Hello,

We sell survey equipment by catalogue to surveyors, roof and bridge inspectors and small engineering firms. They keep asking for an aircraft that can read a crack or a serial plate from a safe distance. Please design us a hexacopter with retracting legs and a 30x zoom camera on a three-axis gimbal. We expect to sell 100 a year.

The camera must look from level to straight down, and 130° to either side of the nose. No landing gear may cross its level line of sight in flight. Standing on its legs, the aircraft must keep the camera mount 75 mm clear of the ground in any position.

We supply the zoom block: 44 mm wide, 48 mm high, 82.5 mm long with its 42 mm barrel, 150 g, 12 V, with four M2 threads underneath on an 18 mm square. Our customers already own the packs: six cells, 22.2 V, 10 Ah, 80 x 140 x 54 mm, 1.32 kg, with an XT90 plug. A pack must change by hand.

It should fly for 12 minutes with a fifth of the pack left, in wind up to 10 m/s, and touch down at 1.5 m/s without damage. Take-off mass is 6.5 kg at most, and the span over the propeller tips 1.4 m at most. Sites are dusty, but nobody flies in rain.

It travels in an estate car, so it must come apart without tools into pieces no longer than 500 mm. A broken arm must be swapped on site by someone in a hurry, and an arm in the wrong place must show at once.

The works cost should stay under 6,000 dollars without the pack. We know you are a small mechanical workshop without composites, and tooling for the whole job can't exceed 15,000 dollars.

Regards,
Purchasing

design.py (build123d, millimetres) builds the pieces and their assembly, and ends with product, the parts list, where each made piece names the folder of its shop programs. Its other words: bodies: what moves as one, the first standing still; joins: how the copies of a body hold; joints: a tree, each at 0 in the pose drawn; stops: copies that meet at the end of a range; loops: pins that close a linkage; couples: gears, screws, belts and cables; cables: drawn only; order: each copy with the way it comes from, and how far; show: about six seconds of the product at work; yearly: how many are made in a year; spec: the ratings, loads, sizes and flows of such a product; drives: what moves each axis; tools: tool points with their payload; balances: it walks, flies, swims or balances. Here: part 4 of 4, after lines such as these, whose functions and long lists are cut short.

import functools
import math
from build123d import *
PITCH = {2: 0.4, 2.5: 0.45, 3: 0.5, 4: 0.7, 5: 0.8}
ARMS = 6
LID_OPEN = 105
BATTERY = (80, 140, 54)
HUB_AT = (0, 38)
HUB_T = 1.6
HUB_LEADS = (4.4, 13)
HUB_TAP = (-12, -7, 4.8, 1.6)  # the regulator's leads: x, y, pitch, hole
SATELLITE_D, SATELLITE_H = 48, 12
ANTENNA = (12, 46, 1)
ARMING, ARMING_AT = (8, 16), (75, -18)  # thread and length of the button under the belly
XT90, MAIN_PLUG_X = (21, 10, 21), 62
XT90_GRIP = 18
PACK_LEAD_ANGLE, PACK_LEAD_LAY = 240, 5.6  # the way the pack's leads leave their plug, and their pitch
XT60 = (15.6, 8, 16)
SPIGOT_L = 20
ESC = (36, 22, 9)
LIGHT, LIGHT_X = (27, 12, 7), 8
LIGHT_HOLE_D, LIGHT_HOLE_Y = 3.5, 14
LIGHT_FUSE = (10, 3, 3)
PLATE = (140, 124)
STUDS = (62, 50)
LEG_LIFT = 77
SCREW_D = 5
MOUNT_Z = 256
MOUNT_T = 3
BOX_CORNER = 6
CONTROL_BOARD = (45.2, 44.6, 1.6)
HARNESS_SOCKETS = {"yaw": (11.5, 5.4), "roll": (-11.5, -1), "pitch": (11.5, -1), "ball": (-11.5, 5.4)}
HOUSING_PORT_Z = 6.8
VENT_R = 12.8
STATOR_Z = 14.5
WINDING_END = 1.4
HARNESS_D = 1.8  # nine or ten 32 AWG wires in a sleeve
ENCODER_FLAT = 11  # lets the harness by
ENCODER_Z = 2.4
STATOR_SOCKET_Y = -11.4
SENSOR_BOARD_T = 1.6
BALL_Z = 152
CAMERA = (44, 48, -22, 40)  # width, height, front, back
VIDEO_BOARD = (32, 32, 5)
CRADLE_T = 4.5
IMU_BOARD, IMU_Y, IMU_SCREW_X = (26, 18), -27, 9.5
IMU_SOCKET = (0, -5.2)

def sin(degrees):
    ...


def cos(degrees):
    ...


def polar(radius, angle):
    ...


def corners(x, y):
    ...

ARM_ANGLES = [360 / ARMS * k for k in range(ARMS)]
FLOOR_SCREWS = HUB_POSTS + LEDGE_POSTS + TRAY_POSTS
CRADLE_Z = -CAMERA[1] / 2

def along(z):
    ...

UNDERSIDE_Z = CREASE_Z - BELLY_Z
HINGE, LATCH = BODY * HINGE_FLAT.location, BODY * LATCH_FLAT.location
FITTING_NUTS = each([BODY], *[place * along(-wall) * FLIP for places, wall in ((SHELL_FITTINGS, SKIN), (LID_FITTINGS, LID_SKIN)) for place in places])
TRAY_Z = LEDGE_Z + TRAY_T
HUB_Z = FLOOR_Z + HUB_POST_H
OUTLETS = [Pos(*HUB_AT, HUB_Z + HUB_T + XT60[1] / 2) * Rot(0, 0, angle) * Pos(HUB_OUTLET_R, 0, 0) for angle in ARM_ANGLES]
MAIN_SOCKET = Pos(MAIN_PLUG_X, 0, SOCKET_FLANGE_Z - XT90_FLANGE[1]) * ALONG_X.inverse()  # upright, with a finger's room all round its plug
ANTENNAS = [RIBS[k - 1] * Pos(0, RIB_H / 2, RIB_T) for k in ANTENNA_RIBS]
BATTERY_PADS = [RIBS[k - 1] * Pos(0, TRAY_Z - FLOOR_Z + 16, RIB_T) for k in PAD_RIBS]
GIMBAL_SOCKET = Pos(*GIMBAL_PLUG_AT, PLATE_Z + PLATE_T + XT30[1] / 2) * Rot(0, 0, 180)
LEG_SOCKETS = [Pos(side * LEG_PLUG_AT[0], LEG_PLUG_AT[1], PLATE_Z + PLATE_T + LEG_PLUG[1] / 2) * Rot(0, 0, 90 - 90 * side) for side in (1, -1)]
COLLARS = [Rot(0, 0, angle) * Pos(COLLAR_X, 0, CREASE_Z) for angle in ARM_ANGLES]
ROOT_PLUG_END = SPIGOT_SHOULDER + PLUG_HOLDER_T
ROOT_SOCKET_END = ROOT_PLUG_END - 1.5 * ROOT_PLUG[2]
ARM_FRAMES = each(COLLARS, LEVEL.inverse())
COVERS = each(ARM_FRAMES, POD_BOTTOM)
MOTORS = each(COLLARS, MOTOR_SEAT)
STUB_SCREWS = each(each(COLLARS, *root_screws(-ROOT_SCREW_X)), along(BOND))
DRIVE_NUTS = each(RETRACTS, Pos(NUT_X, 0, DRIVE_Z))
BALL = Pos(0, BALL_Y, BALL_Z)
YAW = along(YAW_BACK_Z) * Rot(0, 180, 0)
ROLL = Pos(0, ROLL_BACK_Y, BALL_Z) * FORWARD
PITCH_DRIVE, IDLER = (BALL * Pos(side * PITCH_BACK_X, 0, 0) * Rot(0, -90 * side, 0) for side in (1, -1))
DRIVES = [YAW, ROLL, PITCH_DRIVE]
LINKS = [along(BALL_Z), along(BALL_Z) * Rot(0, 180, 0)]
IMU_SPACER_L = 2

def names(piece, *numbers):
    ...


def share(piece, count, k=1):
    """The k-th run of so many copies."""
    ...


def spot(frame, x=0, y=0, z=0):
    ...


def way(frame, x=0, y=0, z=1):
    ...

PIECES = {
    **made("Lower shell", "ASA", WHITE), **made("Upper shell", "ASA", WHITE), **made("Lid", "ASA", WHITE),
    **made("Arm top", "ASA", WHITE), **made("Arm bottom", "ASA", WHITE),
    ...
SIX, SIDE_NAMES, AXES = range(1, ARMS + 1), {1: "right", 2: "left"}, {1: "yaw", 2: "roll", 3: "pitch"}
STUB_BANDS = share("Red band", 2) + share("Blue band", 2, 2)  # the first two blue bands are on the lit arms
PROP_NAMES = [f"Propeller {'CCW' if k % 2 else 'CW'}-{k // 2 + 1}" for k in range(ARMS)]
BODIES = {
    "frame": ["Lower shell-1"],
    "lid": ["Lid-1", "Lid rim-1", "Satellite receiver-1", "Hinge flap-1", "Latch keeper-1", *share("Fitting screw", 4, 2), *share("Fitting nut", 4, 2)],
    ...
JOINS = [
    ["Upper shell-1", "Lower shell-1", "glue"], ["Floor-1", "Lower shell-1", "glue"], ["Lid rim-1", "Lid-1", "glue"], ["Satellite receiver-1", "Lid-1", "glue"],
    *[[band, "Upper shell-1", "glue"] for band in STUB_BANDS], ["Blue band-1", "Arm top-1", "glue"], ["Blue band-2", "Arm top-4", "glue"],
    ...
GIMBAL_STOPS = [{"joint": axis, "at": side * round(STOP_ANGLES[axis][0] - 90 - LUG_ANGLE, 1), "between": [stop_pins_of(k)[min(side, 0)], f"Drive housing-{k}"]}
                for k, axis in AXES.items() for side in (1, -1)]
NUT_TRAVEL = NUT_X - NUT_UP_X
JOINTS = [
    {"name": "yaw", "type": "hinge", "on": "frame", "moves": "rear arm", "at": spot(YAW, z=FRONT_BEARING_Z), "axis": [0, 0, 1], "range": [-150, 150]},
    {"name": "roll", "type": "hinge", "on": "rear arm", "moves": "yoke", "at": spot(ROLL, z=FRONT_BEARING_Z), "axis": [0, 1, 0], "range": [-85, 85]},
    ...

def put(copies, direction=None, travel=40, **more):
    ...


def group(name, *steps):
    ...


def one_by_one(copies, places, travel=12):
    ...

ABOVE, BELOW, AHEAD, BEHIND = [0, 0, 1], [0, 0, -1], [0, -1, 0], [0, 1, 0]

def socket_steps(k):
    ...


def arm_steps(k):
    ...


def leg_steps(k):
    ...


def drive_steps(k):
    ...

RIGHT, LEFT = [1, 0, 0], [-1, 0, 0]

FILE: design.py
GIMBAL_STEPS = [
    *[step for k in range(1, 5) for step in drive_steps(k)],
    group("pitch side 1", put("@drive 3"), put("Side frame-1", LEFT, 10), put(share("Bell screw", 4, 3), LEFT, 10)),
    group("pitch side 2", put("@drive 4"), put("Side frame-2", RIGHT, 10), put(share("Bell screw", 4, 4), RIGHT, 10), put("Trim weight-1", LEFT, 30), put(share("Trim screw", 2), RIGHT, 10)),
    group("camera ball", put("Cradle-1"), put(share("Cradle pin", 2, 1), RIGHT, 8), put(share("Cradle pin", 2, 2), LEFT, 8),
          put(["Camera-1", "Camera lens-1"], ABOVE), put(share("Camera screw", 4), BELOW, 12), put("Video recorder-1", BEHIND, 10),
          put(share("Inertial spacer", 2), BELOW, 10), put("Inertial board-1", BELOW, 10), put(share("Inertial screw", 2), BELOW, 10),
          *[step for k, out in ((1, RIGHT), (2, LEFT)) for step in (put(f"@pitch side {k}", out, 20), put(share("Cradle screw", 2, k), out, 10))],
          put("Ball front-1", AHEAD, 60), put(share("Face screw", 2), AHEAD, 10), put("Bezel-1", AHEAD, 10), put("Window-1", AHEAD, 10),
          put("Ball rear-1", BEHIND, 60), put(share("Ball screw", 4), BEHIND, 35),
          *[step for k, out in ((1, RIGHT), (2, LEFT)) for step in (
              put(f"Side cap-{k}", out), put(share("Cap screw", 4, k), out, 12), put(f"Boss cover-{k}", out, 10), put(share("Boss screw", 4, k), out, 10))]),
    group("yoke", put("@drive 2"), put("Roll cover-1", BEHIND, 10), put(share("Housing screw", 4, 2), BEHIND, 12), put("Yoke bar-1", AHEAD, 10), put(share("Bell screw", 4, 2), AHEAD, 12),
          *[step for k, out in ((1, RIGHT), (2, LEFT)) for step in (put(f"Yoke link-{k}", out, 10), put(share("Link screw", 2, k), out, 12))],
          put("@camera ball", AHEAD, 60), put(share("Tab screw", 2, 1), RIGHT, 10), put(share("Tab screw", 2, 2), LEFT, 10)),
    group("board", put("Control board-1"), put("Signal header-1", ABOVE, 10)),
    group("box", put("Control box-1"), put("@board", AHEAD, 50), put("Box front-1", AHEAD, 10), put(names("Box screw", 3, 4), AHEAD, 10),
          put("Box rear-1", BEHIND, 10), put(names("Box screw", 7, 8), BEHIND, 10)),
    group("flange", put("Yaw flange-1"), put("Harness bush-1", BELOW, 10)),
    group("gimbal", put("@drive 1"), put("@flange", ABOVE, 10), put(share("Housing screw", 4, 1), ABOVE, 12), put("Upper damper plate-1", ABOVE, 10), put(share("Flange screw", 2), ABOVE, 10),
          put("@box", ABOVE, 10), put(share("Mount screw", 4), BELOW, 14), put(share("Damper", 12), BELOW, 20), put(share("Lower damper plate", 2), BELOW, 10),
          put(share("Pillar", 4), ABOVE, 20), put(share("Pillar screw", 4), BELOW, 10), put(share("Pillar extension", 4), ABOVE, 10),
          put("Rear arm-1", BELOW, 10), put(share("Bell screw", 4, 1), BELOW, 10), put("@yoke", path=[[0, 2, 0], [0, 0, -60]]), put(share("Roll cover screw", 2), BEHIND, 12),
          put("Box lid-1", ABOVE, 10), put(names("Box screw", 1, 2), AHEAD, 10), put(names("Box screw", 5, 6), BEHIND, 10)),
]

# Each lead is laid as its piece goes in; those of the gimbal get their plug housings once through the shafts, and are plugged into the open box.
ORDER = [
    put("Lower shell-1"), put("Floor-1", ABOVE, 50), put(share("Grommet", 2), ABOVE, 10), put("Arming switch-1", BELOW, 20), put("Panel nut-1", ABOVE, 15),
    put(share("Wall rib", ARMS), ABOVE, 10), *one_by_one(share("Antenna", 4), ANTENNAS), *[step for k in SIX for step in socket_steps(k)],
    group("upper shell", put("Upper shell-1"), *one_by_one(share("Fitting nut", 4), FITTING_NUTS, 5)), put("@upper shell", ABOVE, 50),
    *one_by_one(share("Stub screw", 4 * ARMS), STUB_SCREWS), put(STUB_BANDS, ABOVE, 10),
    put(share("Belly stud", 4), ABOVE, 80), put(share("Belly post", 4), BELOW, 35),
    put(share("Hub post", 3) + share("Ledge post", 8), ABOVE, 80), put(share("Floor screw", len(FLOOR_SCREWS)), BELOW, 12),
    group("hub", put("Hub board-1"), put(share("Hub socket", ARMS), ABOVE, 10), put("Current sensor-1", ABOVE, 10)), put("@hub", ABOVE, 70), put(share("Hub nut", 3), ABOVE, 70),
    put([f"{unit}-1" for unit in ("Autopilot", "Video link", "Regulator", "Radio receiver", "Leg controller")], ABOVE, 80),
    *[step for k in SIX for step in arm_steps(k)],
    group("ledge 1", put("Ledge-1"), put(share("Socket post", 2), ABOVE, 10), put(share("Socket screw", 2), BELOW, 10)), put("@ledge 1", ABOVE, 60), put("Ledge-2", ABOVE, 60),
    put(share("Ledge screw", 4), ABOVE, 60), put("Main socket-1", ABOVE, 40), put(share("Socket screw", 2, 2), ABOVE, 30),
    group("tray", put("Battery tray-1"), put(share("Battery strap", 2), in_place="threaded")), put("@tray", ABOVE, 60), put(share("Tray screw", 4), ABOVE, 60),
    *[put(pad, path=[way(place, z=5), [0, 0, 50]]) for pad, place in zip(share("Battery pad", 2), BATTERY_PADS)],
    *leg_steps(1), *leg_steps(2), *GIMBAL_STEPS,
    group("undercarriage", put("Belly plate-1"), put("@leg 1", BELOW, 10), put("@leg 2", BELOW, 10), put(share("Retract screw", 8), ABOVE, 12), put("@gimbal", BELOW, 10),
          put(share("Hanger screw", 4), ABOVE, 12), put(["Gimbal socket-1", *share("Leg socket", 2)], ABOVE, 10)),
    put("@undercarriage", BELOW, 20),
    *[put(f"{piece}-{k + 1}", path=[[0, 0, -12], [0, y, 0]]) for piece in ("Wave washer", "Wing nut") for k, (_, y) in enumerate(corners(*STUDS))],
    *[put(plug, path=[way(socket, 7, 0, 0), [0, 0, 3], [0, -PLATE[1], 0]]) for plug, socket in zip(["Gimbal plug-1", *share("Leg plug", 2)], [GIMBAL_SOCKET, *LEG_SOCKETS])],
    put(PROP_NAMES, ABOVE, 10), put(share("Propeller clamp", ARMS), ABOVE, 10), put(share("Propeller screw", 2 * ARMS), ABOVE, 14),
    put("Battery-1", ABOVE, 60), put("Battery plug-1", ABOVE, 30),
    group("lid", put("Lid-1"), *one_by_one(share("Fitting nut", 4, 2), FITTING_NUTS[4:], 5), put("Lid rim-1", BELOW, 10), put("Satellite receiver-1", BELOW, 50),
          put("Latch keeper-1", way(LATCH), 10), put(names("Fitting screw", 7, 8), way(LATCH), 10)),
    put("@lid", ABOVE, 20), put(["Hinge leaf-1", "Hinge flap-1"], way(HINGE), 10), put(names("Fitting screw", 1, 2, 5, 6), way(HINGE), 10),
    put(["Latch base-1", "Latch lever-1"], way(LATCH), 10), put(names("Fitting screw", 3, 4), way(LATCH), 10),
]


def cable(diameter, colour, *runs, aside=0):
    """Runs are (body, frame, points); aside shifts the cable level and square to its way."""
    stops = [(body, Vector(spot(frame, *point))) for body, frame, points in runs for point in points]
    through = []
    for k, (body, point) in enumerate(stops):
        before, after = stops[max(k - 1, 0)][1], stops[min(k + 1, len(stops) - 1)][1]
        heading = ((point - before).normalized() if k else Vector()) + ((after - point).normalized() if k < len(stops) - 1 else Vector())
        shift = Vector(-heading.Y, heading.X, 0).normalized() * aside if aside else Vector()
        through.append([body, [round(v, 2) for v in point + shift], [round(v, 3) for v in heading.normalized()]])
    return {"d": diameter, "finish": f"{colour} rubber", "through": through}


WORLD = Pos()


def fixed(*points):
    return "frame", WORLD, points


def pair(diameter, *runs):
    return [cable(diameter, colour, *runs, aside=side * diameter * 0.52) for colour, side in (("red", 1), ("black", -1))]

def arm_leads(k):
    """From the hub under the ledges to the socket in the stub, and from the arm's plug to the speed controller; three phases go on to the motor."""
    side = 1 if cos(ARM_ANGLES[k]) > 0 else -1
    inside = {0: [(53, 36, 334), (60, 22, 335), (72, 9, 335.5), (92, 1, 341)], 1: [(28, 82, 335.5), (44, 91, 344)],
              -1: [(25.2, -12, 334.6), (25.5, -44, 335.6), (35, -66, 337), (48, -85, 343)]}[round(sin(ARM_ANGLES[k]))]
    in_body = [("frame", OUTLETS[k], [(1.5 * XT60[2], 0, 0)]), fixed(*[(side * x, y, z) for x, y, z in inside]), ("frame", COLLARS[k], [(-78, 0, -2), (-40, 0, 0), (ROOT_SOCKET_END, 0, 0)])]
    in_arm = [("frame", COLLARS[k], [(ROOT_PLUG_END, 0, 0), (SPIGOT_L, 0, 0)]), ("frame", ARM_FRAMES[k], [(70, 0, 0), (150, 0, -2), (168, 0, -10)]), ("frame", COVERS[k], [(-ESC[0] / 2, 0, -6)])]
    phases = [("frame", COVERS[k], [(-ESC[0] / 2 + 6, 0, -ESC[2])]), ("frame", MOTORS[k], [(-19, 0, -9), (-26, 0, -3), (-24, 0, 2.5), (-17, 0, 3)])]
    return [*[cable(size, colour, *runs, aside=aside) for runs in (in_body, in_arm) for size, colour, aside in ((2.6, "red", 2.3), (1.6, "orange", 0), (2.6, "black", -2.3))],
            *[cable(2.6, colour, (*phases[0][:2], [(x, y, z) for x, _, z in phases[0][2]]), (*phases[1][:2], [(x, -y, z) for x, _, z in phases[1][2]]))
              for colour, y in (("red", -2.7), ("yellow", 0), ("black", 2.7))]]


def main_leads(colour, side):
    """From the pack to its plug, along the pack's edge and with half a twist, which keeps their field off the compass; and from the socket under the tray to the hub."""
    pole, back = side * XT90[0] / 4, MAIN_SOCKET.position.Z
    top = back + XT90[2] + XT90_GRIP
    pad, pin = Vector(HUB_AT[0] + side * HUB_LEADS[0], HUB_AT[1] + HUB_LEADS[1], HUB_Z + HUB_T), Vector(MAIN_PLUG_X, pole, back)
    across, radius = Vector(pin.X - pad.X, pin.Y - pad.Y).normalized(), (pin.Z - pad.Z) / 2
    bend = [(across * (1 - cos(angle)) + Vector(0, 0, sin(angle))) * radius for angle in (0, 15, 45, 90)]
    arch = [Vector(MAIN_PLUG_X, pole, top) + Vector(*polar(1 - cos(angle), PACK_LEAD_ANGLE), sin(angle)) * radius for angle in (0, 15, 45, 90)]
    along_pack = [Vector(middle) - Vector(cos(twist), 0, sin(twist)) * side * PACK_LEAD_LAY / 2
                  for middle, twist in (((47, -26, 412.5), 45), ((43, -38, 411.5), 90), ((38, -50, 410.5), 135), ((32, -62, TRAY_Z + BATTERY[2]), 180))]
    return [cable(5, colour, fixed(*arch, *along_pack)),
            cable(5, colour, fixed(*[pad + step for step in bend], *[pin - step for step in bend[::-1]]))]


ENCODER_TOP = ENCODER_Z + SENSOR_BOARD_T
ENCODER_SOCKET = (0, ENCODER_FLAT - 1, ENCODER_TOP + 1.5)
THROUGH_PORT = [(0, 22, HOUSING_PORT_Z), (0, 16, HOUSING_PORT_Z)]
LAY = HARNESS_D + 0.1


def from_the_board(x, y, down):
    """From a socket on the control board, over to the slot and down through it."""
    board = MOUNT_Z + BOX_CORNER + CONTROL_BOARD[2]
    arch = [(x + (down[0] - x) * t, y + (down[1] - y) * t, board + rise) for t, rise in ((0, 3.6), (0.15, 7.4), (0.5, 9), (0.85, 7.4), (1, 3.6), (1, 0))]
    return fixed(*arch, (*down, MOUNT_Z - MOUNT_T))


def down_the_arm(socket, side):
    """One of three cables, which lie in a triangle in the bores and side by side in the channel."""
    close, flat, off = side * LAY / 2, side * LAY, LAY * (0.29 if side else -0.58)
    return [from_the_board(*socket, (close, off)), ("frame", YAW, [(-close, off, 2)]), ("rear arm", YAW, [(-close, off, 25), (-1.2 * close, off + 1.4, 29), (-flat, 6, 30.4)]),
            ("rear arm", along(BALL_Z), [(flat, y, z) for y, z in ((16, 66), (32, 57.7), (53, 44.6), (61, 35))]),
            ("rear arm", ROLL, [(flat, 28, HOUSING_PORT_Z + 2.6), (close, 21, HOUSING_PORT_Z + off), (close, 17.5, HOUSING_PORT_Z + off)])]


def along_the_yoke(link, side):
    """Round the flat of the roll encoder board, through the shaft, and out along a link."""
    close, flat = side * LAY / 2, side * LAY
    return [("rear arm", ROLL, [(flat, 13.7, 5.8), (flat, 12.1, 2.3), (flat, 10.4, -1.3), (1.5 * close, 6, -2.8), (close, 1.6, -1.2), (close, 0, 2.6), (close, 0, 6)]),
            ("yoke", ROLL, [(close, 0, 23), (close, 0, 26.3)]), ("yoke", link, [(2.6, 44.9, 0), (6.4, 43.3, 0), (28, 43.3, 0), (35, 38, 0), (44, 25, 0), (51, 13, 0)])]


ANTENNA_WAYS = [[(55, -36, 338), (60, -36, 340.5)], [(38, -38, 338), (30, -37, 341), (0, -30, 342.5), (-40, 5, 342), (-58, 32, 340.5)],
                [(-55, -42, 330), (-60, -39, 337)], [(-34, -31, 330), (-32, -27, 337), (-22, -14, 340), (0, -6, 340), (30, 10, 339.8), (55, 32, 340)]]

# Supply rails
#   22.2 V, 35 A in hover, 105 A peak: protected battery > XT90 plug, which is the hard stop > 10 AWG pair > hub board with current sensor > six XT60 and 16 AWG pairs
#       > XT60 in each arm root > 40 A speed controllers (17 A at full thrust) > motors
#   22.2 V, 0.1 A: the side pods' speed controllers > 0.5 A fuses > lights
#   12 V, 5 A: 5 A fuse on the hub (3.4 A at most) > regulator > video link (0.6 A), leg controller > two plugs > gear motors (0.4 A each),
#       XT30 plug > 2 A fuse on the control board (0.55 A at work, 1.9 A peak) > bridges, recorder and camera
#   5 V, 2 A: its own 1 A fuse and converter on the hub > autopilot > radio receiver, satellite receiver, arming switch under the belly;
#       switch and radio kill command stop all six speed controllers
#   3.3 V, 0.3 A: control board > three encoder boards and the inertial board
# Signals: autopilot > hub > speed controllers; current sensor > autopilot, which ends bursts over 90 A; autopilot > leg controller and control board; two antennas each for video link and radio receiver.
# Video: camera > LVDS flat cable > recorder > one Ethernet pair through harness and control board > video link; no HDMI socket
# Three bridges on the control board drive the gimbal stators, through the harness that twists in the hollow shafts between the stop pins.
CABLES = [
    *main_leads("red", -1), *main_leads("black", 1),
    *[lead for k in range(ARMS) for lead in arm_leads(k)],
    *[cable(size, colour, ("frame", cover, points)) for cover in COVERS[::3] for size, colour, points in (
        (0.9, "red", [(-ESC[0] / 2, 6, -4.5), (-20.2, 6.3, -6), (-20.2, 7, -9), (-18, 7.7, -10.5), (-1.5 * LIGHT_FUSE[0], 8, -10.5)]),
        (1.4, "black", [(-LIGHT_FUSE[0] / 2, 8, -10.5), (-1.2, 10.5, -10.3), (0, 13.6, -6.5), (0, LIGHT_HOLE_Y, 0.5), (0.5, 12.4, 4), (1, 9, 5.3), (1, LIGHT[1] / 2, 5.3)]))],
    *pair(1.6, fixed((HUB_TAP[0], HUB_AT[1] + HUB_TAP[1], HUB_Z + HUB_T), (-19, 27, 333), (-32, 19.5, 332.5), (-42, 14, 330), (-44, 9, 329))),
    cable(3, "orange", fixed((-8.5, -13, 330.5), (-6, -3, 333), (-2, 8, 340), (0, 19, 342.5), (0, 26.5, 339.5), (0, 29, HUB_Z + HUB_T + 3.6))),
    *[cable(1.1, colour, fixed((-31, y, 326), (-19.5, y, 326))) for colour, y in (("orange", -37.2), ("red", -36), ("black", -34.8))],
    cable(2, "orange", fixed((-25, -58, 326), (-19.5, -58, 326))),
    cable(2, "black", fixed((19.5, -30, 326), (33.5, -30, 326))),
    *[cable(1.1, "grey", fixed(*points), ("frame", antenna, [(0, -18, 7), (0, -18, ANTENNA[2])])) for antenna, points in zip(ANTENNAS, ANTENNA_WAYS)],
    *pair(1.4, fixed((-38, -2, 325), (-20, -6, 325), (20, -6, 325), (33.5, -6, 325))),
    *pair(1.4, fixed((-60, -21, 326), (-60.5, -39, 326), (-56, -47, 327), (-47, -47.3, 326), (-42, -50, 325))),
    cable(1.6, "black", fixed((*ARMING_AT, UNDERSIDE_Z + ARMING[1]), (73.5, -18.5, 339), (68, -20, 341.5), (40, -24, 341.5), (22, -25, 341.5), (15, -25, 339))),
    cable(2.4, "black", fixed((8.5, -67, 330.5), (5, -76, 334), (-14, -77, 346), (-32, -75, 362), (-45, -67, 374), (-50, -45, 381), (-50, 45, 381), (-45, 67, 381), (-30, 75, 381),
                              (-10, 77, 382), (0, 78, 391)),
          ("lid", WORLD, [(0, 74, 405), (0, 50, 415), (0, SATELLITE_D / 2, 423)])),
    *pair(1.5, fixed((-54, 9, 330), (-53.5, 16, 329), (-53, 22, 322), (-53, 21, 314), (-51, 0, 309), (-50, -34, 312), (-42, -50, 308), (-30, -55, 303), (-18, -55, 302.2))),
    *pair(1.5, fixed((0, -55, 302.2), (12, -54, 303), (22, -42, 304), (14, -10, 303), (11, 8, 294), (10, 30, 281), (9, 34, 270), (9, 24, 266.5))),
    cable(2, "black", fixed((-9, 24, 266), (-11, 35, 271), (-18, 38, 292), (-8, 35, 305), (40, 26, 308), (52, 24, 315), (52, 23.5, 324), (50, 15, 331), (48, 7, 331))),
    cable(1.8, "grey", fixed((-11, 24, 266.5), (-18, 31, 268), (-27, 18, 274), (-23, 6, 293), (-25, 7, 301), (-34, 14, 306), (-48, 23, 311), (-50, 24, 322), (-40, 20, 326), (-26, -2, 327.5), (-19.5, -22, 328))),
    *pair(1.1, fixed((-29, -50, 327), (-28, -43, 329.5), (-27, -24, 331), (-20, -7, 330), (24, 8, 326), (44, 18, 328), (51, 20.5, 322), (52, 19, 313), (54, -22, 310),
                     (50, -42, 302), (33, -44, 308), (40, -25, 306), (52, -15, 304), (52.5, -8, 302), (47, -6, 301))),
    *pair(1.1, fixed((-36, -50, 328), (-42, -46, 332), (-64, -28, 332), (-66, 6, 329), (-60, 22, 329), (-53.5, 24.5, 322), (-51, 23, 312), (-56, 11, 305), (-54, -3, 302), (-47, -6, 301))),
    *[lead for side in (1, -1) for lead in pair(1.1, fixed(*[(side * x, y, z) for x, y, z in ((32, -6, 301), (26, -6, 301), (22, -3, 297), (28, 0, 291.5), (56, 0, 290.5), (62, 0, 290.5))]))],
    cable(HARNESS_D, "black", from_the_board(*HARNESS_SOCKETS["yaw"], (0, 2.2)), ("frame", YAW, [(0, 2.3, -1.6), (0, 4.4, 0.5), (0, 8, 1.2), (3, 12, 2), (5, 14.5, 4.6), (2, 14.5, 5.5), ENCODER_SOCKET])),
    cable(HARNESS_D, "black", *down_the_arm(HARNESS_SOCKETS["roll"], 0), ("rear arm", ROLL, [ENCODER_SOCKET])),
    cable(HARNESS_D, "black", *down_the_arm(HARNESS_SOCKETS["pitch"], 1), *along_the_yoke(LINKS[0], 1), ("yoke", PITCH_DRIVE, THROUGH_PORT + [ENCODER_SOCKET])),
    cable(HARNESS_D, "black", *down_the_arm(HARNESS_SOCKETS["ball"], -1), *along_the_yoke(LINKS[1], -1),
          ("yoke", IDLER, THROUGH_PORT + [(0, 12.3, 5.7), (0, 8.5, 0.9), (0, 5.4, -0.1), (0, 1.6, 1.5), (0, 0, 5.3), (0, 0, 9)]),
          ("ball", IDLER, [(0, 0, 25), (0, 0, 28.6), (0, 1.6, 32.4), (0, 5.4, 34)]), ("ball", BALL, [(-24.5, 10, 0), (-24.5, 37, 0), (-22.5, 41.5, 0), (-VIDEO_BOARD[0] / 2, 42.8, 0)])),
    cable(0.4, "orange", ("ball", BALL, [(0, CAMERA[3] + y, VIDEO_BOARD[1] / 2 + z) for y, z in ((3, 0), (2.2, 2.4), (0, 3.4))])),
    cable(1.4, "black", ("ball", BALL, [(-VIDEO_BOARD[0] / 2, 42.8, -6), (-22.5, 41.5, -6), (-24.5, 37, -6), (-24.5, -8, -9), (-24.5, -19, -18), (-21, -25, -28), (-13, -32, -34.5), (-5, -31, -33.5),
                                        (-1, IMU_Y + IMU_SOCKET[1], CRADLE_Z - CRADLE_T - IMU_SPACER_L - SENSOR_BOARD_T)])),
    *[cable(1.4, "yellow", (body, drive, [(0, STATOR_SOCKET_Y + 2, ENCODER_TOP), (0, -VENT_R, 8), (0, -VENT_R, STATOR_Z - WINDING_END)])) for body, drive in zip(("frame", "rear arm", "yoke"), DRIVES)],
]

SPIN = [f"rotor {k}" for k in SIX]


def flying(turns, seconds, legs, **gimbal):
    return {"move": {**dict.fromkeys(SPIN, 360 * turns), "right leg": legs, "left leg": legs, **gimbal}, "seconds": seconds}


product = {
    "name": "Hexacopter with a 30x zoom gimbal camera",
    "yearly": 100,
    "pieces": PIECES,
    "bodies": BODIES,
    "joins": JOINS,
    "joints": JOINTS,
    "stops": [{"joint": "lid", "at": LID_OPEN, "between": ["Lid-1", "Hinge leaf-1"]}, *GIMBAL_STOPS,
              *[{"joint": f"{side} nut", "at": at, "between": [f"Drive nut-{k}", f"Retract front-{k}"]} for k, side in SIDE_NAMES.items() for at in (0, NUT_TRAVEL)]],
    "loops": [{"between": [f"{side} slippers", f"{side} nut"], "at": spot(DRIVE_NUTS[k - 1]), "axis": [0, 1, 0]} for k, side in SIDE_NAMES.items()],
    "couples": [{"follows": f"{side} screw", "drive": f"{side} nut", "ratio": 360 / PITCH[SCREW_D], "between": [f"Lead screw-{k}", f"Drive nut-{k}"]} for k, side in SIDE_NAMES.items()],
    "drives": [*[{"joint": f"rotor {k}", "by": [f"Motor stator-{k}", f"Motor rotor-{k}"], "rated": 0.3, "peak": 0.42, "speed": 39000} for k in SIX],
               *[{"joint": f"{side} leg", "by": [f"Gear motor-{k}", f"Gear motor shaft-{k}"], "rated": 0.4, "peak": 1.1, "speed": 14} for k, side in SIDE_NAMES.items()],
               *[{"joint": axis, "by": [f"Gimbal stator-{k}", f"Magnet ring-{k}"], "rated": 0.07, "peak": 0.1, "speed": 120} for k, axis in AXES.items()]],
    "tools": [{"on": "Camera-1", "at": spot(BALL), "payload_kg": 0}],
    "balances": True,
    "cables": CABLES,
    "order": ORDER,
    "show": [flying(3, 1, 12, pitch=30), flying(9, 1.5, 31, yaw=100, roll=25, pitch=70), flying(18, 2.2, 60, yaw=-70, roll=-25, pitch=-25),
             flying(24, 1.5, LEG_LIFT, yaw=0, roll=0, pitch=20)],
    "spec": {"grams": 5500, "volts": 22.2},
}
